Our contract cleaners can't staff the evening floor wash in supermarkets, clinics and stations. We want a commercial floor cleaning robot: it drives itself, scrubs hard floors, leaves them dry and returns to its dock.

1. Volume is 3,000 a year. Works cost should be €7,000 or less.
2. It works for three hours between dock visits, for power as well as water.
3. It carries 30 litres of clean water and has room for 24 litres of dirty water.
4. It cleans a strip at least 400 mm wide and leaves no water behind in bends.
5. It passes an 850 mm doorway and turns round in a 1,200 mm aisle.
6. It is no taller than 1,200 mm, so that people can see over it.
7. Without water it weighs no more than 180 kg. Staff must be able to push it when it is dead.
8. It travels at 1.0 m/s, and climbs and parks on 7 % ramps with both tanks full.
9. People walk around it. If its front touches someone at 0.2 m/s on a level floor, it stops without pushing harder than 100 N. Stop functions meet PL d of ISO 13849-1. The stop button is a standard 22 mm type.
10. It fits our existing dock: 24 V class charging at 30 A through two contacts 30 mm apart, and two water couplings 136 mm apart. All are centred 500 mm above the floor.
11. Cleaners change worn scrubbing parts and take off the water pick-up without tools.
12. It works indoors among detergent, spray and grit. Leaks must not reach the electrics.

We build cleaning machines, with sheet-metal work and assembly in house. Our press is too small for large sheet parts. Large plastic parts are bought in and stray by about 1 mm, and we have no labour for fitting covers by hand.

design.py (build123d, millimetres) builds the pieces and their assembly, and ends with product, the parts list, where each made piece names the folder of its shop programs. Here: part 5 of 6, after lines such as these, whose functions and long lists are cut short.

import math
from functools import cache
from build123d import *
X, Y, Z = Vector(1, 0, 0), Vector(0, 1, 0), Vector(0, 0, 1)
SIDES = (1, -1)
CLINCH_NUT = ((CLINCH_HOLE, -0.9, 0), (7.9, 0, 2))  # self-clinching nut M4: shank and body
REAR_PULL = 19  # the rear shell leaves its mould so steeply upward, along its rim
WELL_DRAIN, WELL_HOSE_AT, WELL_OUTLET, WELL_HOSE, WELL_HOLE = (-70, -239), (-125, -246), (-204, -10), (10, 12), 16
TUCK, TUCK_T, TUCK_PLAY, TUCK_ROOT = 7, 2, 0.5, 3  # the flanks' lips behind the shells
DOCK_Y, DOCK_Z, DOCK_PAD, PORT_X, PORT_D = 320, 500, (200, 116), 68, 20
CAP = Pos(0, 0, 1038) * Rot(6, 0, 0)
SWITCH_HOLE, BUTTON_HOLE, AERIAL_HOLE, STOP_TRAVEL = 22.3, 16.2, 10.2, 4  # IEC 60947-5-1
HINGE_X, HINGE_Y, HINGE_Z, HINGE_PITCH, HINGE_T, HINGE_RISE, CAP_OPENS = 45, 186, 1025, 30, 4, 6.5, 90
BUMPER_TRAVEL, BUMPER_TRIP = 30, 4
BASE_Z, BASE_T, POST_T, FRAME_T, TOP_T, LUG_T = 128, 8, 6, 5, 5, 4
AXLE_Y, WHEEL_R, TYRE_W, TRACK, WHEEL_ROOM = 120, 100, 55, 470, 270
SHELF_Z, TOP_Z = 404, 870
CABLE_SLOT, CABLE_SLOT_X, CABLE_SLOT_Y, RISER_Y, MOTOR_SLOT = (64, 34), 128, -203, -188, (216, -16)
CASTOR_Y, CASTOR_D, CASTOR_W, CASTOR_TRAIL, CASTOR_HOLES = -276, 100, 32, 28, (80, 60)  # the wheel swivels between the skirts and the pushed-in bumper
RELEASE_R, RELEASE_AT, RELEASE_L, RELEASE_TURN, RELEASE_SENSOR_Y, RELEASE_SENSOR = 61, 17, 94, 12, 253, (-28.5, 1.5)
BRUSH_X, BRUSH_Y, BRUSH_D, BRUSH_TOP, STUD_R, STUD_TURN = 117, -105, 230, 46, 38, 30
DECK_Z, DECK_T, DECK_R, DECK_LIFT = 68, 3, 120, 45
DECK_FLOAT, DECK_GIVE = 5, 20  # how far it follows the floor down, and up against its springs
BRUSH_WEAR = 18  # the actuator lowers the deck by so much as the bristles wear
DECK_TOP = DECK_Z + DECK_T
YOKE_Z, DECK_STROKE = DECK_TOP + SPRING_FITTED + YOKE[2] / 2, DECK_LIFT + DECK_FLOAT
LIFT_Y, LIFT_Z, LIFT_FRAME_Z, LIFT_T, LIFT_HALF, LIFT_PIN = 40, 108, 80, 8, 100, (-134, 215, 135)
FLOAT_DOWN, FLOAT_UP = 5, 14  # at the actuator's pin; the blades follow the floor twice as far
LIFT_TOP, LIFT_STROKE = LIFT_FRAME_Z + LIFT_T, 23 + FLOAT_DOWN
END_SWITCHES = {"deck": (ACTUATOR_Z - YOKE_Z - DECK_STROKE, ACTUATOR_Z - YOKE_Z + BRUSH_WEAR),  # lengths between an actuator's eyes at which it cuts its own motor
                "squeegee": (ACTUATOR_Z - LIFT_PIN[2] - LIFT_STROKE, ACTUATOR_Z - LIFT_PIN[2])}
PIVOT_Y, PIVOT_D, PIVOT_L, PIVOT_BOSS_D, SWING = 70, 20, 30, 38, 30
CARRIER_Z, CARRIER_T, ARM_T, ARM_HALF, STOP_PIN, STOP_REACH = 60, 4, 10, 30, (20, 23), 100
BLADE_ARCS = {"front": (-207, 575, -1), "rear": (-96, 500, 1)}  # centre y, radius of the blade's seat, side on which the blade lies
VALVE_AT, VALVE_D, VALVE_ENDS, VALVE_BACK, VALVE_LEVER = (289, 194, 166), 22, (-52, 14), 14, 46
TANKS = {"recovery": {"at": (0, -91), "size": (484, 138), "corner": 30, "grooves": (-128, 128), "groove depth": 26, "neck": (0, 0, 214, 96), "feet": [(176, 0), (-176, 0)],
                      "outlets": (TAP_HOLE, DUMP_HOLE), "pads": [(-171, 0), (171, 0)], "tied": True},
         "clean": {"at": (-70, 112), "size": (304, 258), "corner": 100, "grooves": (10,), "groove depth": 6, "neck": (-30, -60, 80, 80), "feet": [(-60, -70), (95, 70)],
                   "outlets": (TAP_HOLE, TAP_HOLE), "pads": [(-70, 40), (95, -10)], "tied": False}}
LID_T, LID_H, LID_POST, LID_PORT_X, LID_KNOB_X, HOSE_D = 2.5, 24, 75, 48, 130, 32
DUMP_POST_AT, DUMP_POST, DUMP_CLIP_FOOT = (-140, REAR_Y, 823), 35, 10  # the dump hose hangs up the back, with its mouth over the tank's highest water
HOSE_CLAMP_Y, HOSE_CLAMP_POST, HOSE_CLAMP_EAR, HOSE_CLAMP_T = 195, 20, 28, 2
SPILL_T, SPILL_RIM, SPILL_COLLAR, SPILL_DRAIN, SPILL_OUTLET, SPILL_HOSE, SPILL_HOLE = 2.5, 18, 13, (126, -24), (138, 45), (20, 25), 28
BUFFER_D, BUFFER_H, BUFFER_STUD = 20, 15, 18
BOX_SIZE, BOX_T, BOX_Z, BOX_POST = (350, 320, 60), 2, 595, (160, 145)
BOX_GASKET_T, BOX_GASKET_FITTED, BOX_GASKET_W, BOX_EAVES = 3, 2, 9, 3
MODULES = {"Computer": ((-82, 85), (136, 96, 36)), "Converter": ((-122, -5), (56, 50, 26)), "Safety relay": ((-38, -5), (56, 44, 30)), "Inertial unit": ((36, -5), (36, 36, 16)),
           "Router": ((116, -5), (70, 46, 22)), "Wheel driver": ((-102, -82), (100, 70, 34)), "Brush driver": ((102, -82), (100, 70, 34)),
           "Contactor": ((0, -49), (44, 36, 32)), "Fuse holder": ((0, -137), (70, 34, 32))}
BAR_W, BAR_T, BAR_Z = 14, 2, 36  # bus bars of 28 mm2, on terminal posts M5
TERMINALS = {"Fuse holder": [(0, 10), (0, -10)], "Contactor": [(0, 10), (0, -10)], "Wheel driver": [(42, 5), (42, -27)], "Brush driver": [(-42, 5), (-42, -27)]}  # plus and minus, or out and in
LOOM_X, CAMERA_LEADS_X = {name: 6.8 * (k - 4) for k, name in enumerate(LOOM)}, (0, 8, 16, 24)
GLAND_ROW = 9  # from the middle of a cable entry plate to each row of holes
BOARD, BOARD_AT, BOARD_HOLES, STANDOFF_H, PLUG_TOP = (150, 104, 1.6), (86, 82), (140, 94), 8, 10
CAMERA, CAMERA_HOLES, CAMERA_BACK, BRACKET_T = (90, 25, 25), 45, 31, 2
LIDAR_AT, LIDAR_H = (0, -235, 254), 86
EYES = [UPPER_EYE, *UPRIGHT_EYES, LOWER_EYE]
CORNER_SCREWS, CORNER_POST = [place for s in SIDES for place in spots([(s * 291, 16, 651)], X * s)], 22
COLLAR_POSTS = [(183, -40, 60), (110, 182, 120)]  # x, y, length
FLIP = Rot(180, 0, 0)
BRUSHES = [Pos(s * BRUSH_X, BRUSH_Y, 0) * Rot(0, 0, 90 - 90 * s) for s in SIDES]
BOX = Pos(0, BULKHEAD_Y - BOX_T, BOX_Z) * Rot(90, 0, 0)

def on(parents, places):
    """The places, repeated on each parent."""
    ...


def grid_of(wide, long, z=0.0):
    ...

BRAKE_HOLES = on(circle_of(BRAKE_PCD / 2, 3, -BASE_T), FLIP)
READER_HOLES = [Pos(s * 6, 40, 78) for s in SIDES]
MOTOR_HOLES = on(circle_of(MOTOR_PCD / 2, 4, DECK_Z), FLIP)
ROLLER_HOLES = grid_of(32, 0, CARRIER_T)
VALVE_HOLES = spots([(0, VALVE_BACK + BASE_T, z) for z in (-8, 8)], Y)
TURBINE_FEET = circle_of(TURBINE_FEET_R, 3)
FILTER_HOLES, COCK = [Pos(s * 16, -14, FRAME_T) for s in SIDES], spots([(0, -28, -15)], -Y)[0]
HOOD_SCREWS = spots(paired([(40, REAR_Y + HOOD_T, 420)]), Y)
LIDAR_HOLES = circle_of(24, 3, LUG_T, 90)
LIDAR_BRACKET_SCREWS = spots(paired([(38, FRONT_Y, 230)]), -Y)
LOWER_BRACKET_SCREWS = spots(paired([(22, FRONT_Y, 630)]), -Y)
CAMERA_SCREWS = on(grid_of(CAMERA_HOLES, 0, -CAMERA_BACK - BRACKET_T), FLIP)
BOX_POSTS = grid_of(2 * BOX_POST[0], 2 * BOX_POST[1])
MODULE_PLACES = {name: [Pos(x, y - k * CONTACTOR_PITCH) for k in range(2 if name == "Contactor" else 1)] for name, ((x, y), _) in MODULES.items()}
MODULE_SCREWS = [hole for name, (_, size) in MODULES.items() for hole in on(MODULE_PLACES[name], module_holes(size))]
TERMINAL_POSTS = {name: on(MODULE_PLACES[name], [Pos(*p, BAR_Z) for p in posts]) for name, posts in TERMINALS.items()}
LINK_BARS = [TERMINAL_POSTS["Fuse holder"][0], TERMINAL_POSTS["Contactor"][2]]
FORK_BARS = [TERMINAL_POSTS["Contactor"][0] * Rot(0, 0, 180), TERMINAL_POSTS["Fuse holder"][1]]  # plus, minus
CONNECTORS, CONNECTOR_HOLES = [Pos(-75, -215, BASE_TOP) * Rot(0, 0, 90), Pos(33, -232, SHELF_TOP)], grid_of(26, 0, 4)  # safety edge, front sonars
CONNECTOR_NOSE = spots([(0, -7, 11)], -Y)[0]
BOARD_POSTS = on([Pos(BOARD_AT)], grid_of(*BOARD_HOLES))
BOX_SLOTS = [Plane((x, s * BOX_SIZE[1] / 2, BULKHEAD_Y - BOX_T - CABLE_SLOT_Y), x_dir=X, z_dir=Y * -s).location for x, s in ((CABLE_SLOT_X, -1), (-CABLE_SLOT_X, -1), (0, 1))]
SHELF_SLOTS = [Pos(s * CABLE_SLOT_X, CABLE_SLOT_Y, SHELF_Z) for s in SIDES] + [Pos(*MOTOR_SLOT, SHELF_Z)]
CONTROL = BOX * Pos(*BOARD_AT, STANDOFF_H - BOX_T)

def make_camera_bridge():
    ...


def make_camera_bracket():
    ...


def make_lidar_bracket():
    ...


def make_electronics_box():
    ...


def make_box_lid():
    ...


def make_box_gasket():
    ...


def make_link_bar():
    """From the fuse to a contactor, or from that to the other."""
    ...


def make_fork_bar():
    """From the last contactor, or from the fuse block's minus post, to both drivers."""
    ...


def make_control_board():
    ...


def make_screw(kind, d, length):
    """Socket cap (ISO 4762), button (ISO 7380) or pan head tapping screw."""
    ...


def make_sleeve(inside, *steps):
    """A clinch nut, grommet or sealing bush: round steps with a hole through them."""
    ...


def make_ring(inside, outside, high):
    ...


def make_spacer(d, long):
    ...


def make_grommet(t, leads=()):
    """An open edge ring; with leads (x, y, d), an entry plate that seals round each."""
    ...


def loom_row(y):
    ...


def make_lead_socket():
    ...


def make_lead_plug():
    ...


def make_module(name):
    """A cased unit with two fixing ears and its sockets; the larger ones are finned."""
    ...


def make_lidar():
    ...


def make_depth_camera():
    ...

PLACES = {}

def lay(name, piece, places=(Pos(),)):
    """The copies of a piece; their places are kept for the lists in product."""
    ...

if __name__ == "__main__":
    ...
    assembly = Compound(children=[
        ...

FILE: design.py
        *lay("Hood screw", make_screw("button", 5, 8), HOOD_SCREWS),  # Hood screw
        *lay("Electronics box", make_electronics_box(), [BOX]),  # Electronics box
        *lay("Box lid", make_box_lid(), [BOX * Pos(0, 0, BOX_SIZE[2])]),  # Box lid
        *lay("Box gasket", make_box_gasket(), [BOX * Pos(0, 0, BOX_SIZE[2] - BOX_GASKET_T)]),  # Box gasket
        *lay("Box spacer", make_spacer(4, BOX_SIZE[2]), on([BOX], BOX_POSTS)),  # Box spacer
        *lay("Box lid screw", make_screw("button", 4, 8), on([BOX * Pos(0, 0, BOX_SIZE[2] + BOX_T)], BOX_POSTS)),  # Box lid screw
        *lay("Box grommet", make_grommet(BOX_T), on([BOX], BOX_SLOTS[:2])),  # Box grommet
        *lay("Box entry plate", make_grommet(BOX_T, loom_row(GLAND_ROW) + [(x, -GLAND_ROW, 4) for x in CAMERA_LEADS_X]), on([BOX], BOX_SLOTS[2:])),  # Box entry plate
        *lay("Riser grommet", make_grommet(TOP_T + BRACKET_T, loom_row(-GLAND_ROW)), [Pos(0, RISER_Y, TOP_Z)]),  # Riser grommet
        *lay("Shelf grommet", make_grommet(FRAME_T), SHELF_SLOTS),  # Shelf grommet
        *lay("Hose grommet", make_sleeve(SPILL_HOSE[1], (31, -1.5, 0), (SPILL_HOLE, 0, FRAME_T), (31, FRAME_T, FRAME_T + 1.5)), [Pos(*SPILL_DRAIN, SHELF_Z)]),  # Hose grommet
        *lay("Drain grommet", make_sleeve(WELL_HOSE[1], (18, -1.5, 0), (WELL_HOLE, 0, FRAME_T), (19, FRAME_T, FRAME_T + 1.5)), [Pos(*WELL_HOSE_AT, SHELF_Z)]),  # Drain grommet
        *lay("Control board", make_control_board(), [CONTROL]),  # Control board
        *lay("Board standoff", make_ring(3, 4.2, STANDOFF_H), on([BOX * Pos(0, 0, -BOX_T)], BOARD_POSTS)),  # Board standoff
        *lay("Board screw", make_screw("cap", 3, 6), on([CONTROL], grid_of(*BOARD_HOLES, BOARD[2]))),  # Board screw
        *lay("Computer", make_module("Computer"), on([BOX], MODULE_PLACES["Computer"])),  # Computer
        *lay("Converter", make_module("Converter"), on([BOX], MODULE_PLACES["Converter"])),  # Converter
        *lay("Safety relay", make_module("Safety relay"), on([BOX], MODULE_PLACES["Safety relay"])),  # Safety relay
        *lay("Inertial unit", make_module("Inertial unit"), on([BOX], MODULE_PLACES["Inertial unit"])),  # Inertial unit
        *lay("Router", make_module("Router"), on([BOX], MODULE_PLACES["Router"])),  # Router
        *lay("Wheel driver", make_module("Wheel driver"), on([BOX], MODULE_PLACES["Wheel driver"])),  # Wheel driver
        *lay("Brush driver", make_module("Brush driver"), on([BOX], MODULE_PLACES["Brush driver"])),  # Brush driver
        *lay("Contactor", make_module("Contactor"), on([BOX], MODULE_PLACES["Contactor"])),  # Contactor
        *lay("Fuse holder", make_module("Fuse holder"), on([BOX], MODULE_PLACES["Fuse holder"])),  # Fuse holder
        *lay("Link bar", make_link_bar(), on([BOX], LINK_BARS)),  # Link bar
        *lay("Fork bar", make_fork_bar(), on([BOX], FORK_BARS)),  # Fork bar
        *lay("Terminal screw", make_screw("button", 5, 10), on([BOX * Pos(0, 0, BAR_T)], sum(TERMINAL_POSTS.values(), []))),  # Terminal screw
        *lay("Module screw", make_screw("cap", 4, 8), on([BOX], MODULE_SCREWS)),  # Module screw
        *lay("Module nut", make_sleeve(4, *CLINCH_NUT), on(on([BOX], MODULE_SCREWS), Pos(0, 0, -3 - BOX_T) * FLIP)),  # Module nut
        *lay("Lead socket", make_lead_socket(), CONNECTORS),  # Lead socket
        *lay("Lead plug", make_lead_plug(), on(CONNECTORS, CONNECTOR_NOSE)),  # Lead plug
        *lay("Socket screw", make_screw("cap", 4, 8), on(CONNECTORS, CONNECTOR_HOLES)),  # Socket screw
        *lay("Lidar bracket", make_lidar_bracket()),  # Lidar bracket
        *lay("Lidar", make_lidar(), [Pos(LIDAR_AT)]),  # Lidar
        *lay("Lidar screw", make_screw("cap", 4, 10), on([Pos(LIDAR_AT)], LIDAR_HOLES)),  # Lidar screw
        *lay("Camera bridge", make_camera_bridge()),  # Camera bridge
        *lay("Camera bracket", make_camera_bracket()),  # Camera bracket
        *lay("Bracket nut", make_sleeve(4, *CLINCH_NUT), on(LOWER_BRACKET_SCREWS, Pos(0, 0, -FRAME_T - BRACKET_T) * FLIP)),  # Bracket nut
        *lay("Bracket screw", make_screw("button", 4, 10), LIDAR_BRACKET_SCREWS + LOWER_BRACKET_SCREWS),  # Bracket screw
        *lay("Depth camera", make_depth_camera(), EYES),  # Depth camera
        *lay("Camera screw", make_screw("cap", 3, 5), on(EYES, CAMERA_SCREWS)),  # Camera screw
    ])

    STEEL, STAINLESS, ALUMINIUM = "mild steel S235", "stainless steel 304", "aluminium 5052-H32"
    WHITE, DARK, BLACK, COATED, BRIGHT = "#f4f6f8 plastic", "#3a4350 plastic", "#111316 plastic", "black powder coated", "stainless steel"
    A2 = {"material": "stainless steel A2", "finish": BRIGHT}
    HUB_MOTOR = "frameless outer-rotor motor 158 x 32, 24 V 150 W, 12 N m, Hall sensors"
    BRUSH_MOTOR = "brush gear motor 24 V 150 W, 11:1, 270 rpm, 4.5 N m"
    ACTUATOR = ("electric linear actuator 24 V, 750 N, 10 mm/s, stroke 75, self-locking, with 10k position potentiometer and adjustable end switches, set to "
                + "; ".join(f"{short:g} and {long:g} on the {use}" for use, (short, long) in END_SWITCHES.items()))
    BRAKE, ENCODER = "spring-applied brake 16 N m, 24 V, with latching hand release", "magnetic encoder ring and reader 66, bore 58, 4096 steps"
    SWIVEL_CASTOR, FIXED_CASTOR = f"low swivel castor 100 x 32, height 128, offset {CASTOR_TRAIL}, polyurethane tread, 150 kg", "fixed castor 40 x 16 polyurethane"
    STOP_BUTTON, TORQUE_HINGE, BALL_VALVE = "emergency stop button 22 mm, low 40 mm head, twist release, 2 NC", "torque hinge 50 x 48, 2.5 N m, stop at 90 degrees, for M5", "ball valve DN8 with hose tails and two brass inserts M5"
    STRAINER, COARSE_FILTER, FINE_FILTER = (f"{kind}, with a stop cock in its head and brass inserts M5" for kind in ("bowl strainer 80 mesh", "suction strainer 50 mesh, two outlets", "fine cartridge filter"))
    DUMP_VALVE, CONNECTOR = "full-bore ball valve DN25, hose tail 32 and spout", "keyed M12 connector, 4 poles, IP67: flanged socket and plug"
    PITCH = {3: 0.5, 4: 0.7, 5: 0.8, 6: 1, 8: 1.25, 10: 1.5, 16: 2}

    def made(folder, material, finish):
        return {"folder": folder, "material": material, "finish": finish}

    def stock(name, **more):
        return {"bought": name, **more}

    def unit(name, material, finish, grams, threads=(), **more):
        return {"bought": name, "material": material, "finish": finish, "grams": grams, **({"threads": threads} if threads else {}), **more}

    def tapped(places, d, z0, z1, pitch=None, male=False):
        return [{"male": male, "d": d, "pitch": pitch or PITCH[d], "from": (p * Pos(0, 0, z0)).position, "to": (p * Pos(0, 0, z1)).position} for p in places]

    def stud(d, z0, z1, pitch=None):
        return tapped([Pos()], d, z0, z1, pitch, True)

    def posts(module):
        return tapped([Pos(*p, BAR_Z) for p in TERMINALS[module]], 5, 0, -10)

    def neck(d):
        return stud(d, 0, -12, 1)

    def panel_nut(d):
        return f"panel nut M{d} x 1", "brass", "nickel", d / 3, tapped([Pos()], d, 0, 5, 1)

    def spacer(d, long):
        return f"hexagon standoff M{d} x {long}, male and female", "steel", "zinc steel", d * long / 12, stud(d, 0, -6) + tapped([Pos()], d, long, long - 12)

    pieces = {
        # covers
        "Front shell": made("front_shell", "ABS", WHITE),
        "Front panel": made("front_panel", "ABS", WHITE),
        "Rear shell": made("rear_shell", "ABS", WHITE),
        "Collar": made("collar", "ABS", WHITE),
        "Right flank": made("right_flank", "ABS", DARK),
        "Left flank": made("left_flank", "ABS", DARK),
        "Rear door": made("rear_door", "ABS", DARK),
        "Bumper": made("bumper", "ABS", DARK),
        "Switch strip": unit("rubber safety edge with 8k2 end resistor, ISO 13856-2", "rubber", "#262b33 rubber", 380),
        "Cord grip": unit("bond-on cord grip for a 3 mm cable", "PA6", BLACK, 2),
        "Window pane": made("pane", "acrylic", BLACK),  # passes infrared
        "Front bezel": made("bezel", "ABS", WHITE),
        "Side bezel": made("bezel", "ABS", DARK),

        "Rear bezel": made("bezel", "ABS", DARK),
        "Front transducer": unit("sealed ultrasonic sensor 16 mm, 40 kHz, one-wire bus", "aluminium", "#e4e7ea paint", 8),
        "Side transducer": unit("sealed ultrasonic sensor 16 mm, 40 kHz, one-wire bus, black", "aluminium", BLACK, 8),
        "Rear transducer": unit("sealed ultrasonic sensor 16 mm, 40 kHz, one-wire bus, black", "aluminium", BLACK, 8),
        "Panel magnet": stock("MAGNET 10x3"),
        "Ledge screw": stock("ISO7380 M5x10"),
        "Peg grommet": unit("rubber grommet for a 12 mm hole, 12 x 8, 5 mm panel", "rubber EPDM", "black rubber", 1),
        "Short flank screw": stock("ISO7380 M5x20"),
        "Middle flank screw": stock("ISO7380 M5x30"),
        "Long flank screw": stock("ISO7380 M5x35"),
        "Rear shell screw": stock("ISO7380 M5x10"),
        "Corner post": unit(*spacer(5, CORNER_POST)),
        "Corner screw": stock("ISO7380 M5x12", finish="blackened steel"),
        "Door screw": stock("ISO7380 M5x10"),
        "Collar screw": stock("ISO7380 M5x10"),
        "Bumper screw": unit("knurled thumb screw DIN 653 M4 x 8", "stainless steel", BRIGHT, 6, stud(4, 0, -8)),
        "Bumper shoe": made("bumper_shoe", STEEL, "zinc steel"),
        "Shoe screw": stock("ISO7380 M4x12", **A2),
        "Bumper slide": made("bumper_slide", STEEL, COATED),
        "Slide pad": unit("acetal spacer 8.2 x 20 x 14", "acetal", BLACK, 5),
        "Slide bush": unit("flanged polymer bush 8 x 10 x 6", "PA6", "grey plastic", 0.5),
        "Slide pin": unit("shoulder screw 8 x 20, M6, ISO 7379", "stainless steel", BRIGHT, 15, stud(6, 0, -11)),
        "Return spring": made("return_spring", STAINLESS, BRIGHT),
        "Return post": unit("grooved spring anchor 10 x 22, M6", "stainless steel", BRIGHT, 14, stud(6, 0, -ARM_T)),
        "Bumper sensor": unit("flat inductive safety sensor 24 V, range 4, two outputs, PL d, IP67", "PBT", "yellow plastic", 15),
        "Sensor screw": stock("ISO7380 M4x10"),
        "Short spacer": unit(*spacer(5, COLLAR_POSTS[0][2])),
        "Long spacer": unit(*spacer(5, COLLAR_POSTS[1][2])),
        "Handle": made("handle", STEEL, "#3a4350 powder coated"),
        "Handle stub": made("handle_stub", STEEL, "#3a4350 powder coated"),
        "Handle plug": unit("ribbed tube plug 28", "rubber", DARK, 6),
        "Charge block": unit("charging contact block 2 poles, 30 A", "PBT and brass", BLACK, 110, tapped(grid_of(68, 0), 4, 0, 8)),
        "Charge block screw": stock("ISO4762 M4x10"),
        "Dock port": unit("panel water coupling with check valve, M20", "acetal", "grey plastic", 20, neck(PORT_D)),
        "Dock port nut": unit(*panel_nut(PORT_D)),
        "Rear camera": unit("time-of-flight depth camera 110 x 90 degrees, panel mount M20, IP67, USB, 5 V 2 W", "aluminium", BLACK, 60, neck(PORT_D)),
        "Rear camera nut": unit(*panel_nut(PORT_D)),
        "Handle screw": stock("ISO4762 M8x16"),
        "Right light": unit("blue LED light strip 24 V 2 W, right", "PVC", "#6a6cff plastic", 18),
        "Left light": unit("blue LED light strip 24 V 2 W, left", "PVC", "#6a6cff plastic", 18),
        # cap
        "Cap": made("cap", "PC-ABS", DARK),
        "Cap skirt": made("cap_skirt", "PC-ABS", DARK),
        "Camera pocket": made("camera_pocket", "PC", "#1b1f25 plastic"),
        "Colour camera": unit("USB colour camera module, 5 V 1 W", "ABS", BLACK, 25),
        "Touchscreen": unit("10.1 inch touchscreen with gasket, 12 V 8 W", "aluminium", "#8d929c paint", 620),
        "Screen screw": stock("TAPPING 2.9x9.5"),
        "Stop button body": unit(STOP_BUTTON, "PA6", "#d83a34 plastic", 40, neck(22)),
        "Stop button head": unit(STOP_BUTTON, "PA6", "#d83a34 plastic", 12),
        "Stop button plate": unit("legend plate 66 for a 22 mm stop button", "PVC", "#e6dc50 plastic", 4),
        "Key switch": unit("panel key switch 22 mm, 24 V 10 A", "zinc", BLACK, 55, neck(22)),
        "Switch nut": unit(*panel_nut(22)),
        "Push button": unit("piezo push button 16 mm, 24 V", "stainless steel", "stainless steel", 18, neck(16)),
        "Button nut": unit(*panel_nut(16)),
        "Aerial": unit("stub aerial, LTE and Wi-Fi", "ABS", BLACK, 12, neck(10)),
        "Aerial nut": unit(*panel_nut(10)),
        "Speaker": unit("speaker 40 mm, 4 ohm 3 W", "steel", BLACK, 28),
        "Hinge fixed leaf": unit(TORQUE_HINGE, "zinc", BLACK, 50),
        "Hinge moving leaf": unit(TORQUE_HINGE, "zinc", BLACK, 40),
        "Hinge insert": stock("INSERT M5x8"),
        "Hinge screw": stock("ISO7380 M5x10"),
        "Hinge bolt": stock("ISO7380 M5x14"),
        "Hinge nut": stock("ISO7040 M5"),
        # chassis and upper frame
        "Base plate": made("base_plate", STEEL, COATED),
        "Cheek": made("cheek", STEEL, COATED),
        "Axle boss": made("axle_boss", STEEL, COATED),
        "Hinge lug": made("hinge_lug", STEEL, COATED),
        "Valve bracket": made("valve_bracket", STEEL, COATED),
        "Bumper hoop": made("bumper_hoop", STEEL, COATED),
        "Hoop strut": made("hoop_strut", STEEL, COATED),
        "Tip leg": made("tip_leg", STEEL, COATED),
        "Dock bracket": made("dock_bracket", STEEL, COATED),
        "Tip roller": unit("nylon wheel 50 x 18, plain bore 12", "PA6", "grey plastic", 30),
        "Tip axle": unit("shoulder screw 12 x 20, M10, ISO 7379", "stainless steel", BRIGHT, 42, stud(10, 0, -16)),
        "Tip nut": stock("ISO4035 M10", **A2),
        "Battery tray": made("battery_tray", STEEL, COATED),
        "Post": made("post", STEEL, "zinc steel"),
        "Post foot screw": stock("ISO4762 M6x12"),
        "Post head screw": stock("ISO7380 M6x12"),
        "Frame bolt": stock("ISO7380 M8x14"),
        "Shelf": made("shelf", STEEL, COATED),
        "Bulkhead": made("bulkhead", STEEL, COATED),
        "Front frame": made("front_frame", STEEL, COATED),
        "Rear frame": made("rear_frame", STEEL, COATED),
        "Side rail": made("side_rail", STEEL, COATED),
        "Actuator lug": made("actuator_lug", STEEL, COATED),
        "Top plate": made("top_plate", STEEL, COATED),
        "Top front screw": stock("ISO4762 M5x12"),
        "Top rear screw": stock("ISO7380 M5x10"),
        "Castor plate": unit(SWIVEL_CASTOR, "zinc steel", "zinc steel", 295),
        "Castor fork": unit(SWIVEL_CASTOR, "zinc steel", "zinc steel", 304),
        "Castor wheel": unit(SWIVEL_CASTOR, "nylon", DARK, 198),
        "Castor bolt": stock("ISO7380 M8x12"),
        # wheel drives
        "Axle": made("axle", "steel C45", "zinc steel"),
        "Wheel drum": made("wheel_drum", "aluminium A380", COATED),
        "Wheel cover": made("wheel_cover", "aluminium A380", COATED),
        "Tyre": made("tyre", "rubber NBR", "#7d8186 rubber"),  # grey, filled with silica: it leaves no marks and bears oily soil
        "Stator": unit(HUB_MOTOR, "electrical steel and copper", "copper", 2500),
        "Magnet ring": unit(HUB_MOTOR, "steel", "steel", 820),
        "Bearing inner ring": stock("BEARING 6204"),
        "Bearing outer ring": stock("BEARING 6204"),
        "Lip seal": unit("shaft seal 28 x 40 x 7, DIN 3760", "rubber NBR", "black rubber", 10),
        "Encoder ring": unit(ENCODER, "steel", "steel", 40),
        "Encoder reader": unit(ENCODER, "PBT", BLACK, 12, tapped(READER_HOLES, 3, -6, -14)),
        "Reader screw": stock("ISO4762 M3x12"),
        "Brake body": unit(BRAKE, "steel", "blackened steel", 1150, tapped(BRAKE_HOLES, 5, -BASE_T, -BASE_T - 12)),
        "Brake disc": unit(BRAKE, "friction lining", "grey paint", 60),
        "Brake lever": unit(BRAKE, "steel", "red paint", 35),
        "Release sensor": unit("inductive safety sensor M8 x 1 x 30, 24 V, range 2, two outputs, PL d, IP67", "stainless steel", BRIGHT, 12, stud(8, *RELEASE_SENSOR, 1)),
        "Sensor nut": unit("thin nut M8 x 1", "stainless steel", BRIGHT, 3, tapped([Pos()], 8, 0, 4, 1)),
        "Brake screw": stock("ISO4762 M5x16"),
        "Axle key": unit("parallel key DIN 6885 A 6 x 6 x 14", "steel", "steel", 4),
        "Stator key": unit("parallel key DIN 6885 A 6 x 6 x 22", "steel", "steel", 6),
        "Axle circlip": unit("shaft circlip DIN 471 20 x 1.2, groove 19 x 1.3", "spring steel", "blackened spring steel", 1.308),
        "Axle washer": stock("ISO7089 M16"),
        "Axle nut": stock("ISO4032 M16x1.5"),
        "Wheel cover screw": stock("ISO4762 M4x10"),
        # brush deck
        "Deck plate": made("deck_plate", STAINLESS, BRIGHT),
        "Deck tower": made("deck_tower", STAINLESS, BRIGHT),
        "Link bracket": made("link_bracket", STEEL, COATED),
        "Link": made("link", STAINLESS, BRIGHT),
        "Link bush": unit("flanged polymer bush 8 x 10 x 5.5", "PA6", "grey plastic", 0.4),
        "Link pin": unit("grooved clevis pin 8 x 12", "stainless steel", BRIGHT, 7),
        "Eye pin": unit("grooved clevis pin 8 x 34", "steel", "zinc steel", 16),
        "Link clip": stock("DIN6799 6", flexible=True),
        "Eye clip": stock("DIN6799 6", flexible=True),
        "Yoke": made("yoke", "aluminium 6061-T6", "black anodised aluminium"),
        "Deck spring": made("deck_spring", STAINLESS, BRIGHT),
        "Guide rod": unit("shoulder screw 8 x 80, M6, ISO 7379", "stainless steel", BRIGHT, 40, stud(6, 0, -11)),
        "Guide nut": stock("ISO7040 M6", **A2),
        "Actuator": unit(ACTUATOR, "aluminium", BLACK, 680),
        "Actuator rod": unit(ACTUATOR, "stainless steel", BRIGHT, 220),
        "Brush motor": unit(BRUSH_MOTOR, "aluminium and steel", "aluminium", 4600, tapped(MOTOR_HOLES, 6, -DECK_T, -16)),
        "Brush shaft": unit(BRUSH_MOTOR, "stainless steel", BRIGHT, 350, tapped([Pos(0, 0, BRUSH_TOP)], 6, 0.5, 18)),
        "Brush motor screw": stock("ISO4762 M6x12", **A2),
        "Shaft key": unit("square-ended parallel key DIN 6885 B 5 x 5 x 18", "stainless steel", BRIGHT, 3.5),
        "Brush hub": made("brush_hub", "acetal (POM)", "white plastic"),
        "Hub washer": unit("large washer 6.4 x 24 x 2", "stainless steel", BRIGHT, 7),
        "Hub screw": stock("ISO4762 M6x12", **A2),
        "Disc brush": unit("disc brush 9 inch, nylon tufts, three studs", "PP", "#20242a plastic", 620),
        "Skirt": made("skirt", "rubber EPDM", "black rubber"),
        "Skirt screw": stock("ISO7380 M5x14", **A2),
        "Skirt nut": stock("ISO7040 M5", **A2),
        "Nozzle": unit("barbed hose nozzle 10, M10 x 1", "brass", "brass", 14, stud(10, 0, -8, 1)),
        "Nozzle nut": unit(*panel_nut(10)),
        # squeegee
        "Lift frame": made("lift_frame", "structural steel S355", COATED),
        "Lift ear": made("lift_ear", STEEL, COATED),
        "Pivot boss": made("pivot_boss", STEEL, COATED),
        "Float lug": made("float_lug", STEEL, COATED),
        "Pivot bush": unit("flanged polymer bush 20 x 23 x 11.5", "PA6", "grey plastic", 2),
        "Pivot bolt": unit("shoulder screw 20 x 30, M16, ISO 7379, 12.9, zinc flake", "steel", "zinc steel", 175, stud(16, 0, -22)),
        "Pivot nut": stock("ISO4035 M16"),
        "Swing stop": made("swing_stop", STEEL, COATED),
        "Squeegee arm": made("squeegee_arm", "structural steel S355", COATED),
        "Centring spring": made("centring_spring", STAINLESS, BRIGHT),
        "Spring post": unit("grooved spring anchor 10 x 18, M6", "stainless steel", BRIGHT, 12, stud(6, 0, -ARM_T)),
        "Carrier": made("carrier", STAINLESS, COATED),
        "Front wall": made("front_wall", STAINLESS, COATED),
        "Rear wall": made("rear_wall", STAINLESS, COATED),
        "Front strap": made("front_strap", STAINLESS, COATED),
        "Rear strap": made("rear_strap", STAINLESS, COATED),
        "Front blade": made("front_blade", "rubber NR", "#a01c28 rubber"),
        "Rear blade": made("rear_blade", "rubber NR", "#a01c28 rubber"),
        "Suction spigot": made("suction_spigot", STAINLESS, COATED),
        "Front blade screw": stock("ISO7380 M4x8", **A2),
        "Rear blade screw": stock("ISO7380 M4x8", **A2),
        "Blade nut": stock("CLINCH M4", material="hardened stainless steel A286", finish=BRIGHT),  # harder than the 304 that it clinches into
        "Carrier nut": unit("square weld nut M8, DIN 928", "stainless steel", BRIGHT, 7, tapped([Pos()], 8, 0, 6.5)),
        "Squeegee knob": unit("star knob 40, M8 x 20", "PA6 and stainless steel", BLACK, 31, stud(8, 0, -20)),
        "Support fork": unit(FIXED_CASTOR, "stainless steel", BRIGHT, 80, tapped(ROLLER_HOLES, 5, -CARRIER_T, -CARRIER_T - 5)),
        "Support wheel": unit(FIXED_CASTOR, "nylon", "grey plastic", 20),
        "Support screw": stock("ISO7380 M5x10", **A2),
        # water and air
        "Recovery tank": made("recovery_tank", "HDPE", "grey plastic"),
        "Clean tank": made("clean_tank", "HDPE", "#cfe0ea plastic"),
        "Lower pad": made("lower_pad", "rubber EPDM", "black rubber"),
        "Upper pad": made("upper_pad", "foam", "black rubber"),
        "Tank lid": made("tank_lid", "PP-GF30", DARK),
        "Lid gasket": made("lid_gasket", "foam", "black rubber"),
        "Float cage": made("float_cage", "PP", BLACK),
        "Debris basket": made("debris_basket", "PP", "yellow plastic"),
        "Mist filter": unit("open-cell foam filter sleeve 50 x 140, 20 ppi", "foam", "grey rubber", 3),
        "Spill tray": made("spill_tray", "rubber EPDM", "black rubber"),
        "Float ball": unit("hollow float ball 40", "PP", "white plastic", 5, rattles=True),
        "Cage screw": stock("TAPPING 2.9x9.5", **A2),
        "Lid post": stock(f"ROD M5x{LID_POST}", **A2),
        "Lid knob": unit("star knob 25, M5 tapped through", "PA6 and brass", BLACK, 8, tapped([Pos()], 5, 0, 15.5)),
        "Hose elbow": unit("push-on elbow 32 with hose tail", "rubber EPDM", "black rubber", 42),
        "Filler cap": made("filler_cap", "TPE", "blue rubber"),
        "Tank bush": unit("tank sealing bush 15 x 20", "rubber EPDM", "black rubber", 2),
        "Tank tee": unit("barbed push-in tank outlet, two tails 10", "HDPE", "white plastic", 8),
        "Tank elbow": unit("barbed push-in tank outlet, one tail 10", "HDPE", "white plastic", 7),
        "Dump bush": unit("tank sealing bush 31 x 36", "rubber EPDM", "black rubber", 3),
        "Dump elbow": unit("barbed push-in tank elbow, swept, tail 32", "HDPE", "white plastic", 42),
        "Dump valve": unit(DUMP_VALVE, "PP", BLACK, 60),
        "Dump valve lever": unit(DUMP_VALVE, "PP", "#d0202a plastic", 20),
        "Dump clip": unit("snap-in pipe clip 46, for M6", "PP", BLACK, 9),
        "Dump clip post": unit(*spacer(6, DUMP_POST)),
        "Hose clamp": unit("lined P-clip 36 x 15, DIN 3016", "stainless steel", BRIGHT, 22),
        "Hose clamp post": unit(*spacer(6, HOSE_CLAMP_POST)),
        "Clip screw": stock("ISO7380 M6x12", **A2),
        "Level probe": unit("push-in capacitive level probe 420, 5 V", "stainless steel", BRIGHT, 110),
        "Suction motor": unit("bypass suction turbine 24 V 280 W, tangential outlet 40", "steel and aluminium", "zinc steel", 2400, tapped(TURBINE_FEET, 6, 0, BUFFER_STUD)),
        "Suction mount": unit("rubber buffer 20 x 15, two studs M6 x 18", "rubber", "black rubber", 18, stud(6, 0, BUFFER_STUD) + stud(6, -BUFFER_H, -BUFFER_H - BUFFER_STUD)),
        "Mount nut": stock("ISO7040 M6"),
        "Muffler": unit("foam-lined exhaust silencer 74 x 190", "PP", BLACK, 240),
        "Muffler screw": stock("ISO4762 M4x8"),
        "Exhaust elbow": unit("rubber hose elbow 90 degrees, bore 40", "rubber EPDM", "black rubber", 55),
        "Exhaust clip": unit("worm-drive hose clip 32-50 x 9, DIN 3017", "stainless steel", BRIGHT, 18),
        "Pump": unit("diaphragm pump 24 V 20 W, 3 l/min", "PP and steel", BLACK, 480),
        "Pump screw": stock("ISO4762 M4x8"),
        "Strainer": unit(STRAINER, "PP", "#b8c8d0 plastic", 130, tapped(FILTER_HOLES, 5, -FRAME_T, -14)),
        "Strainer cock": unit(STRAINER, "PP", "#d0202a plastic", 3),
        "Coarse filter": unit(COARSE_FILTER, "PP", "#b8c8d0 plastic", 135, tapped(FILTER_HOLES, 5, -FRAME_T, -14)),
        "Coarse filter cock": unit(COARSE_FILTER, "PP", "#d0202a plastic", 3),
        "Filter": unit(FINE_FILTER, "PP", "blue plastic", 260, tapped(FILTER_HOLES, 5, -FRAME_T, -14)),
        "Filter cock": unit(FINE_FILTER, "PP", "#d0202a plastic", 3),
        "Filter screw": stock("ISO4762 M5x12"),
        "Solenoid valve": unit("water solenoid valve 24 V 5 W, closed at rest, two outlets", "PA6", BLACK, 130),
        "Solenoid screw": stock("ISO4762 M4x10"),
        "Drain valve": unit(BALL_VALVE, "PP", BLACK, 70, tapped(VALVE_HOLES, 5, -BASE_T, -BASE_T - 8)),
        "Drain valve lever": unit(BALL_VALVE, "PP", "#d0202a plastic", 6),
        "Valve screw": stock("ISO7380 M5x14", **A2),
        "Drain spout": unit("rubber hose 9 x 12", "rubber EPDM", "black rubber", 7),
        # electrics
        "Battery": unit("LiFePO4 battery 24 V 100 Ah, IP65, with mounting ears, protection board, charge gauge on CAN, 100 A fuse, thermistor, and a switched charging port with its own 40 A fuse", "steel", "#2f5f8f paint", 23000),
        "Battery knob": unit("star knob 32, M6 x 12", "PA6 and stainless steel", BLACK, 16, stud(6, 0, -12)),
        "Battery hood": made("battery_hood", ALUMINIUM, "aluminium"),
        "Hood screw": stock("ISO7380 M5x8"),
        "Electronics box": made("electronics_box", ALUMINIUM, "aluminium"),
        "Box lid": made("box_lid", ALUMINIUM, "aluminium"),
        "Box gasket": made("box_gasket", "foam", "black rubber"),
        "Box spacer": unit(*spacer(4, BOX_SIZE[2])),
        "Box lid screw": stock("ISO7380 M4x8"),
        "Box grommet": unit("rubber grommet 64 x 34 for 2 mm", "rubber", "black rubber", 4),
        "Riser grommet": unit("membrane cable entry plate 64 x 34 for 7 mm, IP65", "rubber EPDM", "black rubber", 24),
        "Box entry plate": unit("membrane cable entry plate 64 x 34 for 2 mm, IP65", "rubber EPDM", "black rubber", 12),
        "Shelf grommet": unit("rubber grommet 64 x 34 for 5 mm", "rubber", "black rubber", 5),
        "Hose grommet": unit("rubber grommet for a 28 mm hole, 28 x 25, 5 mm panel", "rubber EPDM", "black rubber", 2),
        "Drain grommet": unit("rubber grommet for a 16 mm hole, 16 x 12, 5 mm panel", "rubber EPDM", "black rubber", 1),
        "Control board": made("control_board", "FR4", "green"),
        "Board standoff": stock("STANDOFF M3x8"),
        "Board screw": stock("ISO4762 M3x6"),
        "Computer": unit("fanless computer 12 V 25 W", "aluminium", BLACK, 900),
        "Converter": unit("DC converter 24 V to 12 V, 8 A", "aluminium", "aluminium", 160),
        "Safety relay": unit("configurable safety controller 24 V, PL d: inputs for stop button, 8k2 edge and sensors, watchdog, timed muting, outputs for contactors and brakes", "PA6", "yellow plastic", 130),
        "Inertial unit": unit("inertial measuring unit, USB 5 V", "aluminium", "red paint", 35),
        "Router": unit("LTE and Wi-Fi router 12 V 4 W", "aluminium", BLACK, 120),
        "Wheel driver": unit("two-channel brushless servo driver 24 V, 2 x 30 A peak, CAN, with safe torque off, safe direction and speed, ready contact and inrush limiter", "aluminium", BLACK, 420, posts("Wheel driver")),
        "Brush driver": unit("three-channel DC motor driver 24 V, 3 x 20 A, CAN, with inrush limiter", "aluminium", BLACK, 380, posts("Brush driver")),
        "Contactor": unit("DC contactor 24 V 100 A with mirror contact", "PA6", "grey plastic", 180, posts("Contactor")),
        "Fuse holder": unit("fuse block with minus bar: 80 A main fuse, and a 30 A relay that feeds three two-pole outlets, fused 5 A, 5 A and 7.5 A", "PA6", BLACK, 120, posts("Fuse holder")),
        "Link bar": made("link_bar", "copper", "orange powder coated"),
        "Fork bar": made("fork_bar", "copper", "orange powder coated"),
        "Terminal screw": stock("ISO7380 M5x10"),
        "Module screw": stock("ISO4762 M4x8"),
        "Module nut": stock("CLINCH M4"),
        "Lead socket": unit(CONNECTOR, "PA6", BLACK, 12),
        "Lead plug": unit(CONNECTOR, "PA6", BLACK, 10),
        "Socket screw": stock("ISO4762 M4x8"),
        "Lidar bracket": made("lidar_bracket", STEEL, COATED),
        "Lidar": unit("planar lidar 270 degrees, 25 m, IP67, Ethernet, 12 V 4 W", "aluminium", BLACK, 250, tapped(LIDAR_HOLES, 4, -LUG_T, -12)),
        "Lidar screw": stock("ISO4762 M4x10"),
        "Camera bridge": made("camera_bridge", STEEL, COATED),
        "Camera bracket": made("camera_bracket", STEEL, COATED),
        "Bracket nut": stock("CLINCH M4"),
        "Bracket screw": stock("ISO7380 M4x10"),
        "Depth camera": unit("stereo depth camera 90 x 25 x 25, USB 3, 5 V 2 W", "aluminium", "aluminium", 72, tapped(CAMERA_SCREWS, 3, -BRACKET_T, -7)),
        "Camera screw": stock("ISO4762 M3x5"),
    }

    def every(*names):
        return [f"{name}-{k + 1}" for name in names for k in range(len(PLACES[name]))]

    def half(k, *names):
        """The copies on the right (0) or on the left (1)."""
        return [copy for name in names for copy in every(name)[k * len(PLACES[name]) // 2:(k + 1) * len(PLACES[name]) // 2]]

    def some(name, *numbers):
        return [f"{name}-{k}" for k in numbers]

    def frame_of(copy):
        name, _, number = copy.rpartition("-")
        return Plane(PLACES[name][int(number) - 1])

    def joined(copies, hosts, how):
        """Each host takes an equal share of the copies."""
        return [[copy, hosts[k * len(hosts) // len(copies)], how] for k, copy in enumerate(copies)]

    def pinned(kind, *numbers):
        return some(f"{kind} pin", *numbers) + some(f"{kind} clip", *numbers)

    HANDS, BOWLS = ("right", "left"), ("Strainer", "Coarse filter", "Filter")
    COCKS = [f"{name} cock" for name in BOWLS]
    bodies = {
        "frame": every("Base plate"),
        **{f"{hand} wheel": half(k, "Wheel drum", "Wheel cover", "Tyre", "Magnet ring", "Bearing outer ring", "Lip seal", "Encoder ring", "Brake disc", "Wheel cover screw") for k, hand in enumerate(HANDS)},
        "castor fork": every("Castor fork"),
        "bumper": every("Bumper slide", "Bumper", "Switch strip", "Cord grip", "Bumper shoe", "Shoe screw", "Bumper screw"),
        "castor wheel": every("Castor wheel"),
        **{f"link {k}": some("Link", k) + some("Link bush", 2 * k - 1, 2 * k) for k in (1, 2, 3, 4)},
        "deck": every("Deck plate", "Deck tower", "Guide rod", "Guide nut", "Deck spring", "Brush motor", "Brush motor screw", "Skirt", "Skirt screw", "Skirt nut", "Nozzle", "Nozzle nut") + pinned("Link", 2, 4, 6, 8),
        "yoke": every("Yoke") + pinned("Eye", 3),
        **{f"{hand} brush": half(k, "Brush shaft", "Shaft key", "Brush hub", "Hub washer", "Hub screw", "Disc brush") for k, hand in enumerate(HANDS)},
        "deck actuator": ["Actuator-1"], "deck rod": ["Actuator rod-1"], "squeegee actuator": ["Actuator-2"], "squeegee rod": ["Actuator rod-2"],
        "lift frame": every("Lift frame", "Lift ear", "Pivot boss", "Float lug", "Pivot bush", "Swing stop", "Centring spring") + some("Link bush", 9, 10),
        "float pin": pinned("Eye", 4),
        "squeegee": every("Squeegee arm", "Pivot bolt", "Pivot nut", "Carrier", "Carrier nut", "Blade nut", "Front wall", "Rear wall", "Front blade", "Rear blade", "Front strap", "Rear strap", "Suction spigot",
                          "Front blade screw", "Rear blade screw", "Squeegee knob", "Support fork", "Support screw", "Spring post"),
        **{f"{hand} support wheel": half(k, "Support wheel") for k, hand in enumerate(HANDS)},
        "cap": every("Cap", "Cap skirt", "Camera pocket", "Colour camera", "Touchscreen", "Screen screw", "Stop button body", "Stop button plate", "Key switch", "Switch nut", "Push button",
                     "Button nut", "Aerial", "Aerial nut", "Speaker", "Hinge moving leaf", "Hinge bolt", "Hinge nut"),
        "stop button": every("Stop button head"),
        "valve lever": every("Drain valve lever"),
        "dump lever": every("Dump valve lever"),
        **{cock.lower(): every(cock) for cock in COCKS},
        **{f"{hand} {name.lower()}": half(k, name) for name in ("Brake lever", "Tip roller") for k, hand in enumerate(HANDS)},
    }

    joins = [
        # MIG fillets on the frames, TIG on the stainless deck and carrier. Screws and nuts in metal that have no locking insert get medium threadlocker
        # Sealant lies under each wheel cover's rim, and in the corners of the electronics box; the lead is potted in the axle
        *joined(every("Cheek", "Hinge lug", "Battery tray", "Link bracket"), every("Base plate"), "weld"), ["Deck tower-1", "Deck plate-1", "weld"],
        *joined(every("Axle boss"), every("Cheek"), "weld"), *joined(every("Tip leg"), every("Cheek"), "weld"), ["Valve bracket-1", "Tip leg-1", "weld"],
        *joined(every("Hoop strut"), every("Base plate"), "weld"), *joined(every("Hoop strut"), every("Bumper hoop"), "weld"), ["Dock bracket-1", "Rear frame-1", "weld"],
        *joined(every("Bulkhead", "Front frame", "Rear frame", "Side rail", "Actuator lug"), every("Shelf"), "weld"),
        *joined(every("Pivot boss", "Lift ear", "Float lug", "Swing stop"), every("Lift frame"), "weld"), *joined(every("Front wall", "Rear wall", "Suction spigot", "Carrier nut"), every("Carrier"), "weld"),
        *joined(every("Blade nut"), every("Front wall", "Rear wall"), "press"), *joined(every("Bracket nut"), every("Camera bracket"), "press"),
        *joined(every("Handle stub"), every("Handle"), "weld"), *joined(every("Handle plug"), every("Handle"), "press"),
        *joined([*some("Tank bush", 1, 4), "Dump bush-1", *some("Tank bush", 2, 3, 5)], every("Recovery tank", "Clean tank"), "press"),
        *joined(every("Tank elbow", "Tank tee", "Level probe", "Dump elbow"), every("Tank bush", "Dump bush"), "press"), ["Lid gasket-1", "Tank lid-1", "press"],
        ["Debris basket-1", "Recovery tank-1", "rests"], ["Mist filter-1", "Float cage-1", "press"], ["Spill tray-1", "Top plate-1", "glue"], ["Box gasket-1", "Box lid-1", "glue"],
        *joined(every("Stator"), every("Axle"), "glue"),  # retaining compound, so that the key doesn't hammer
        *joined(every("Bearing outer ring")[::2], every("Wheel cover"), "press"), *joined(every("Bearing outer ring")[1::2], every("Wheel drum"), "press"),
        *joined(every("Lip seal"), every("Wheel cover"), "press"), *joined(every("Encoder ring"), every("Wheel cover"), "glue"),
        *joined(every("Magnet ring"), every("Wheel drum"), "glue"), *joined(every("Tyre"), every("Wheel drum"), "glue"),
        *joined(every("Link bush")[:8], every("Link"), "press"), *joined(some("Link bush", 9, 10), every("Lift ear"), "press"), *joined(every("Pivot bush"), every("Pivot boss"), "press"),
        *joined(every("Disc brush"), every("Brush hub"), "snap"),  # a twist lock: the drive holds the studs in the slots' ends, and sprung nibs keep them there at rest
        *joined(every("Lower pad"), every("Shelf"), "glue"), *joined(every("Upper pad"), every("Top plate"), "glue"),
        ["Exhaust elbow-1", "Suction motor-1", "press"], ["Exhaust elbow-1", "Muffler-1", "press"], *joined(every("Exhaust clip"), every("Exhaust elbow"), "clamp"), ["Dump clip-1", "Dump valve-1", "clamp"],
        *joined(every("Hose elbow"), every("Tank lid"), "press"), ["Filler cap-1", "Clean tank-1", "press"], ["Drain spout-1", "Drain valve-1", "press"],
        *joined(every("Board standoff", "Module nut"), every("Electronics box"), "press"), *joined(every("Hinge insert"), every("Collar"), "press"),  # the knurled inserts are melted in
        *joined(some("Window pane", 1, 2, 3), every("Front shell"), "glue"), *joined(["Window pane-4", *every("Front bezel", "Panel magnet")], every("Front panel"), "glue"),
        *joined(every("Panel magnet"), every("Front frame"), "magnet"), *joined(every("Side bezel"), every("Right flank", "Left flank"), "glue"),
        *joined(every("Rear bezel"), every("Dock bracket"), "glue"),
        *joined(every("Front transducer", "Side transducer", "Rear transducer"), every("Front bezel", "Side bezel", "Rear bezel"), "glue"),
        *joined(every("Cap skirt", "Camera pocket", "Speaker"), every("Cap"), "glue"), ["Colour camera-1", "Camera pocket-1", "glue"], ["Switch strip-1", "Bumper-1", "glue"], ["Cord grip-1", "Bumper-1", "glue"],
        *joined(every("Right light", "Left light"), every("Collar"), "glue"), *joined(every("Axle circlip"), every("Axle"), "snap"),
    ]

    def joint(name, kind, fixed, moving, at, axis, span=None, **more):
        return {"name": name, "type": kind, "on": fixed, "moves": moving, "at": frame_of(at).origin if isinstance(at, str) else at, "axis": axis, **({"range": span} if span else {}), **more}

    joints = [
        *[joint(f"{hand} wheel", "hinge", "frame", f"{hand} wheel", (s * TRACK / 2, AXLE_Y, WHEEL_R), X) for hand, s in zip(HANDS, SIDES)],
        joint("castor swivel", "hinge", "frame", "castor fork", (0, CASTOR_Y, BASE_Z - 12), Z),
        joint("castor wheel", "hinge", "castor fork", "castor wheel", "Castor wheel-1", X),
        joint("bumper", "slide", "frame", "bumper", "Slide bush-1", Y, [0, BUMPER_TRAVEL]),
        joint("deck actuator", "hinge", "frame", "deck actuator", "Actuator-1", X),
        joint("deck lift", "slide", "deck actuator", "deck rod", "Actuator rod-1", Z, [-BRUSH_WEAR, DECK_STROKE], after={"deck float": 0}),  # under 0 it follows the bristles' wear, by the brush motors' current
        *[joint(f"link {k}", "hinge", "frame", f"link {k}", f"Link-{k}", -X) for k in (1, 2, 3, 4)],
        joint("deck pin", "hinge", "link 1", "deck", "Link bush-2", X),
        joint("deck float", "slide", "deck", "yoke", "Yoke-1", -Z, [-DECK_FLOAT, DECK_GIVE], after={"deck lift": DECK_FLOAT}),  # in use a dip in the floor gives it that room
        *[joint(f"{hand} brush", "hinge", "deck", f"{hand} brush", (s * BRUSH_X, BRUSH_Y, DECK_TOP + 10), Z * -s) for hand, s in zip(HANDS, SIDES)],
        joint("squeegee actuator", "hinge", "frame", "squeegee actuator", "Actuator-2", X),
        joint("squeegee lift", "slide", "squeegee actuator", "squeegee rod", "Actuator rod-2", Z, [0, LIFT_STROKE], after={"squeegee float": 0}),
        joint("lift frame", "hinge", "frame", "lift frame", (0, LIFT_Y, LIFT_Z), X),
        joint("squeegee float", "slide", "lift frame", "float pin", LIFT_PIN, Z, [-FLOAT_UP, FLOAT_DOWN], after={"squeegee lift": FLOAT_DOWN}, holds_by="load"),  # the floor carries the squeegee, and moves it
        joint("squeegee swing", "hinge", "lift frame", "squeegee", (0, PIVOT_Y, LIFT_FRAME_Z), Z, [-SWING, SWING]),
        *[joint(f"{hand} support wheel", "hinge", "squeegee", f"{hand} support wheel", f"Support wheel-{k + 1}", X) for k, hand in enumerate(HANDS)],
        joint("cap", "hinge", "frame", "cap", (0, HINGE_Y, HINGE_Z + HINGE_RISE), -X, [0, CAP_OPENS], holds_by=["Hinge fixed leaf-1", "Hinge moving leaf-1"]),
        joint("stop button", "slide", "cap", "stop button", "Stop button head-1", -Plane(CAP).z_dir, [0, STOP_TRAVEL], holds_by=["Stop button body-1", "Stop button head-1"]),
        joint("drain valve", "hinge", "frame", "valve lever", VALVE_AT, X, [0, 90], holds_by=["Drain valve-1", "Drain valve lever-1"]),
        joint("dump valve", "hinge", "frame", "dump lever", "Dump valve lever-1", -Y, [0, 90], holds_by=["Dump valve-1", "Dump valve lever-1"]),
        *[joint(cock.lower(), "hinge", "frame", cock.lower(), f"{cock}-1", Y, [0, 90], holds_by=every(bowl, cock)) for bowl, cock in zip(BOWLS, COCKS)],
        *[joint(f"{hand} brake release", "hinge", "frame", f"{hand} brake lever", f"Brake lever-{k + 1}", Z * -SIDES[k], [0, RELEASE_TURN], holds_by=half(k, "Brake body", "Brake lever")) for k, hand in enumerate(HANDS)],
        *[joint(f"{hand} tip roller", "hinge", "frame", f"{hand} tip roller", f"Tip roller-{k + 1}", X) for k, hand in enumerate(HANDS)],
    ]

    def put(copies, way=None, travel=60, **more):
        copies = [copies] if isinstance(copies, str) else copies
        return [{"put": [c for name in copies for c in (every(name) if name in PLACES else [name])], **({"from": way, "travel": travel} if way else {}), **more}]

    def fit(copies, travel=30, sense=1, axis="z_dir"):
        """Each copy goes in along its own axis; those of one direction share a step."""
        ways = {}
        for copy in every(copies) if isinstance(copies, str) else copies:
            ways.setdefault(tuple(round(sense * v, 4) + 0.0 for v in getattr(frame_of(copy), axis)), []).append(copy)
        return [step for way, alike in ways.items() for step in put(alike, way, travel)]

    def clip(kind, *numbers):
        return fit(some(f"{kind} clip", *numbers), 12, -1, "x_dir")

    def pin(kind, *numbers):
        return fit(some(f"{kind} pin", *numbers), 13 if kind == "Link" else 35) + clip(kind, *numbers)

    def group(name, *steps):
        return [{"group": name, "steps": sum(steps, [])}]

    def wheel_drive(k):
        out, side, first, second = X * SIDES[k], lambda *names: half(k, *names), 2 * k + 1, 2 * k + 2
        bearing = lambda n: some("Bearing inner ring", n) + some("Bearing outer ring", n)
        return [
            *group(f"cover {k}", put(side("Wheel cover")), put(side("Lip seal"), out), put(bearing(first), out), put(side("Encoder ring"), out)),
            *group(f"stator {k}", put(side("Stator")), put(side("Encoder reader"), -out), fit(side("Reader screw"))),
            *group(f"drum {k}", put(side("Wheel drum")), put(side("Tyre"), out, 70), put(side("Magnet ring"), -out), put(bearing(second), -out)),
            *group(f"drive {k}", put(side("Axle")), put(f"@cover {k}", out, 100), put(side("Stator key"), Z, 10), put(f"@stator {k}", out),
                   put(side("Axle circlip"), out, 25), put(f"@drum {k}", out, 80), fit(side("Wheel cover screw")), put(side("Brake body", "Brake disc", "Brake lever"), -out, 80), put(side("Axle key"), Z, 10)),
            *put(f"@drive {k}", out, 160), *put(side("Axle washer"), -out, 20), *put(side("Axle nut"), -out, 18), *fit(side("Brake screw"))]

    def connector(k):
        return put(half(k, "Lead socket", "Lead plug"), Z) + fit(half(k, "Socket screw"))

    def bezel(where, k):
        return fit(some(f"{where} bezel", k)) + fit(some(f"{where} transducer", 2 * k - 1, 2 * k), 20, -1)

    order = sum([
        put("Base plate"), put("Hinge lug", -Z), put(["Battery tray", "Link bracket"], Z), put("Cheek-1", X), put("Cheek-2", -X), fit("Axle boss", 12, -1),
        put("Tip leg-1", X), put("Tip leg-2", -X), put("Valve bracket", X), put("Hoop strut", -Z), put("Bumper hoop", -Y), fit("Tip roller"), fit("Tip axle", 45), fit("Tip nut"),
        fit("Release sensor", 15, -1), fit("Sensor nut", 24), wheel_drive(0), wheel_drive(1), put(["Castor plate", "Castor fork", "Castor wheel"], -Z), fit("Castor bolt", 12),
        group("yoke", put("Yoke"), put(["Actuator-1", "Actuator rod-1"], Z), pin("Eye", 3)),
        group("deck", put("Deck plate"), put("Deck tower", Z), put("Skirt", Z, 80), fit("Skirt screw"), fit("Skirt nut"), fit("Nozzle"), fit("Nozzle nut"), put("Deck spring", Z, 140), put("@yoke", Z, 140),
              fit("Guide rod", 95), fit("Guide nut"), put(half(0, "Brush motor", "Brush shaft"), Z), put(half(1, "Brush motor", "Brush shaft"), Z), fit("Brush motor screw"),
              fit("Shaft key", 8, 1, "x_dir"), put("Brush hub", -Z), put("Hub washer", -Z), fit("Hub screw")),
        put("@deck", -Z, 380),
        *[group(f"link {k}", put(f"Link-{k}"), fit(some("Link bush", 2 * k - 1, 2 * k))) + put(f"@link {k}", path=[X * 8 * SIDES[1 - k % 2], Z * 260]) + pin("Link", 2 * k - 1, 2 * k) for k in (1, 2, 3, 4)],
        group("lift frame", put("Lift frame"), put("Pivot boss", Z), put(["Float lug", "Lift ear"], Z), put("Swing stop", -Z), fit("Pivot bush"), fit(some("Link bush", 9, 10)),
              put("Squeegee arm", -Z), fit("Pivot bolt", 60), fit("Pivot nut"), fit("Spring post"), put("Centring spring", Z), put(["Actuator-2", "Actuator rod-2"], Z), pin("Eye", 4)),
        put("@lift frame", -Z, 380), pin("Link", 9, 10), put("Post", Z), fit("Post foot screw"), connector(0),
        put("Bumper sensor", Z), fit("Sensor screw"), put("Slide pad", Z), put("Bumper slide", Z, 280), fit("Slide bush"), fit("Slide pin", 35), fit("Return post"), put("Return spring", Z),
        fit("Hose clamp post"), fit("Hose clamp"), fit(["Clip screw-1"]),
        fit(some("Pump", 1, 2), 100), fit(every("Pump screw")[:8]),
        group("lidar", put("Lidar bracket"), put("Lidar", -Z), fit("Lidar screw")),
        group("lower camera", put("Camera bracket"), fit("Bracket nut"), fit(["Depth camera-4"]), fit(some("Camera screw", 7, 8), 10)),
        group("suction motor", put("Exhaust elbow"), fit("Exhaust clip", 16), put("Suction motor", -Y, 30), put("Muffler", -X, 22), put("Suction mount", -Z)),

        group("upper frame", put("Shelf"), put("Actuator lug", -Z), put("Bulkhead", Z), put("Front frame", -Y), put("Rear frame", Y), put("Dock bracket", Y), put("Side rail-1", X), put("Side rail-2", -X),
              put(["Lower pad", "Shelf grommet", "Hose grommet", "Drain grommet"], Z, 20), fit("Peg grommet", 15), fit("Corner post"),
              put(["Pump-3", "Solenoid valve"], -Z, 200), fit(every("Pump screw")[8:]), fit("Solenoid screw"),
              *[put([bowl, cock], path=[Z * -15, Y * -110]) for bowl, cock in zip(BOWLS, COCKS)], fit("Filter screw"), connector(1),
              put(["Charge block", "Dock port", "Rear camera"], Y), fit("Charge block screw"), fit(every("Dock port nut", "Rear camera nut")), bezel("Rear", 1), bezel("Rear", 2),
              put("@lidar", -Z, 100), fit(some("Bracket screw", 1, 2))),
        put("@upper frame", Z, 400), fit("Frame bolt"), fit("Post head screw"), put("Eye pin-1", path=[X * 200, Y * 60, X * 120]), clip("Eye", 1), pin("Eye", 2),
        put("@suction motor", Z, 650), fit("Muffler screw"), fit(["Mount nut-1"], 16), put(some("Mount nut", 2, 3), path=[Z * -16, X * -40, Y * 280]),
        *[group(which, put(f"{which.title()} tank"), fit(bushes)) + put(f"@{which}", Z, 650) for which, bushes in zip(TANKS, ([*some("Tank bush", 1, 4), "Dump bush-1"], some("Tank bush", 2, 3, 5)))],
        *[put(tap, -Z, 12) for tap in ("Tank elbow", "Dump elbow", "Tank tee-2")], put("Tank tee-1", path=[Z * -12, X * 100, Y * 280]), put("Level probe", Z, 440),
        group("top plate", put("Top plate"), put("Upper pad", -Z), put("Spill tray", Z)), put("@top plate", Z, 160), fit("Top rear screw"),
        group("cameras", put("Camera bridge"), fit(some("Depth camera", 1, 2, 3)), fit(every("Camera screw")[:6], 10)), put("@cameras", Z, 160), fit("Top front screw"), fit("Riser grommet", 15),
        fit(every("Short spacer", "Long spacer", "Lid post")), put("Filler cap", Z), put("Debris basket", Z, 170),
        group("tank lid", put("Float cage"), put("Float ball", Z, 170), put("Tank lid", Z, 80), fit("Cage screw"), put("Mist filter", -Z, 160), put("Lid gasket", -Z, 170), put("Hose elbow", Z)),
        put("@tank lid", Z, 170), fit("Lid knob", 40),
        group("box", put("Electronics box"), fit("Board standoff", 15, -1), fit("Module nut"), fit(every("Box grommet", "Box entry plate"), 15, -1),
              put([*MODULES, "Control board"], -Y, 70), fit(every("Module screw", "Board screw"), 70), fit(every("Link bar", "Fork bar")), fit("Terminal screw")),  # wired and tested on the bench
        put("@box", path=[Y * -8, X * 460]), fit("Box spacer", 10), group("box lid", put("Box lid"), put("Box gasket", Y)), put("@box lid", path=[Y * -8, X * 460]), fit("Box lid screw", 12),
        put("@lower camera", path=[Z * -60, Y * -80]), fit(some("Bracket screw", 3, 4)),
        put("Battery hood", Y, 280), fit("Hood screw"), put("Battery", Y, 400), fit("Battery knob", 20),
        group("collar", put("Collar"), put("Hinge insert", Z), put(["Right light", "Left light"], Z)), put("@collar", Z, 200), fit("Collar screw"),
        put("Rear shell", Y.rotate(Axis.X, REAR_PULL), 350), fit("Rear shell screw", 80), fit("Corner screw"),
        group("handle", put("Handle"), put("Handle stub", -Y), put("Handle plug", -Z)), put("@handle", Y, 100), put("Handle screw", path=[Y * -30, Z * -55, Y * -160, Z * 200]),
        group("front shell", put("Front shell"), fit(some("Window pane", 1, 2, 3), 20, -1)), put("@front shell", -Y, 400), fit("Ledge screw"),
        # A flank is offered up low and to the rear, then slid forward and up, so that its lip goes behind both shells
        *[group(f"{hand} flank", put(f"{hand.title()} flank"), bezel("Side", k + 1)) + put(f"@{hand} flank", path=[Z * -(TUCK + 1), Y * TUCK, X * 200 * SIDES[k]]) for k, hand in enumerate(HANDS)],
        fit(every("Short flank screw", "Middle flank screw", "Long flank screw"), 40),
        put(["Drain valve", "Drain valve lever"], X), fit("Valve screw"), fit("Drain spout", 20),
        put("Rear door", Y, 150), fit("Door screw", 90),
        fit("Dump clip post", 40), fit("Dump clip"), fit(["Clip screw-2"], 60), put(["Dump valve", "Dump valve lever"], Z),
        group("cap", put("Cap"), put("Camera pocket", -Plane(CAP).y_dir), fit("Colour camera", 20, -1), fit("Speaker", 30, -1), fit("Stop button plate"),
              put(["Stop button body", "Stop button head"], Plane(CAP).z_dir), fit(every("Key switch", "Push button", "Aerial"), 50), fit(every("Switch nut", "Button nut", "Aerial nut"), 45),
              fit("Touchscreen", 120, -1), fit("Screen screw"), *[put(half(k, "Hinge fixed leaf", "Hinge moving leaf"), Z) for k in (0, 1)], fit("Hinge bolt"), fit("Hinge nut"), put("Cap skirt", -Z)),
        put("@cap", Z, 200), fit("Hinge screw"),
        # A brush slides in along the floor from the side under the raised deck, and is lifted and twisted onto its hub. In service the bumper is drawn forward for that, on its coiled lead, after two thumb screws
        *[put(f"Disc brush-{k + 1}", path=[Z * -DECK_LIFT, X * 360 * SIDES[k]], turn={"at": place.position, "axis": Z, "angle": -SIDES[k] * STUD_TURN}) for k, place in enumerate(BRUSHES)],
        group("bumper", put("Bumper"), put("Switch strip", -Y, 200), put("Cord grip", -Z), put("Bumper shoe", -Z), fit("Shoe screw")), put("@bumper", -Y, 520), fit("Bumper screw", 12),
        *[group(f"{which} wall", put(f"{which.title()} wall"), fit(half(k, "Blade nut"))) for k, which in enumerate(BLADE_ARCS)],
        group("squeegee", put("Carrier"), put("Suction spigot", Z), fit("Carrier nut"), put("@front wall", -Z), put("@rear wall", -Z), put("Front blade", -Z), put("Rear blade", -Z),
              put("Front strap", -Y), put("Rear strap", Y), fit("Front blade screw"), fit("Rear blade screw"), *[put(half(k, "Support fork", "Support wheel"), -Z) for k in (0, 1)], fit("Support screw")),
        put("@squeegee", Y, 250), fit("Squeegee knob"),
        group("front panel", put("Front panel"), fit(["Window pane-4"], 20, -1), bezel("Front", 1), bezel("Front", 2), put("Panel magnet", Y, 20)), put("@front panel", -Y, 100),
    ], [])

    def lead(d, *way, finish="black rubber"):
        """A cable or hose in straight runs, with bends of a little over three diameters. A body's name among the corners holds for those that follow."""
        body, corners = "frame", []
        for item in way:
            body, corners = (item, corners) if isinstance(item, str) else (body, corners + [(body, Vector(item))])
        runs = [b - a for (_, a), (_, b) in zip(corners, corners[1:])]
        needs = [0, *(3.08 * d * math.tan(math.radians(a.get_angle(b)) / 2) for a, b in zip(runs, runs[1:])), 0]
        shares = [min(1, run.length / (a + b + 0.01)) for run, a, b in zip(runs, needs, needs[1:])]
        backs = [0, *(need * min(a, b) for need, a, b in zip(needs[1:], shares, shares[1:])), 0]
        through = []
        for k, run in enumerate(runs):
            along = run.normalized()
            ends = [[corners[k][0], corners[k][1] + along * backs[k], along], [corners[k + 1][0], corners[k + 1][1] - along * backs[k + 1], along]]
            through += ends if run.length - backs[k] - backs[k + 1] > 2 else [ends[k > 0]]
        return {"d": d, "finish": finish, "through": through}

    def hose(*way):
        return lead(12, *way, finish="#c9d6dc rubber")

    def tail(place, port):
        return (place * port * Pos(0, 0, 16)).position

    def boxed(*points):
        """Points in the electronics box: across, up, and out from its floor."""
        return [(BOX * Pos(p)).position for p in points]
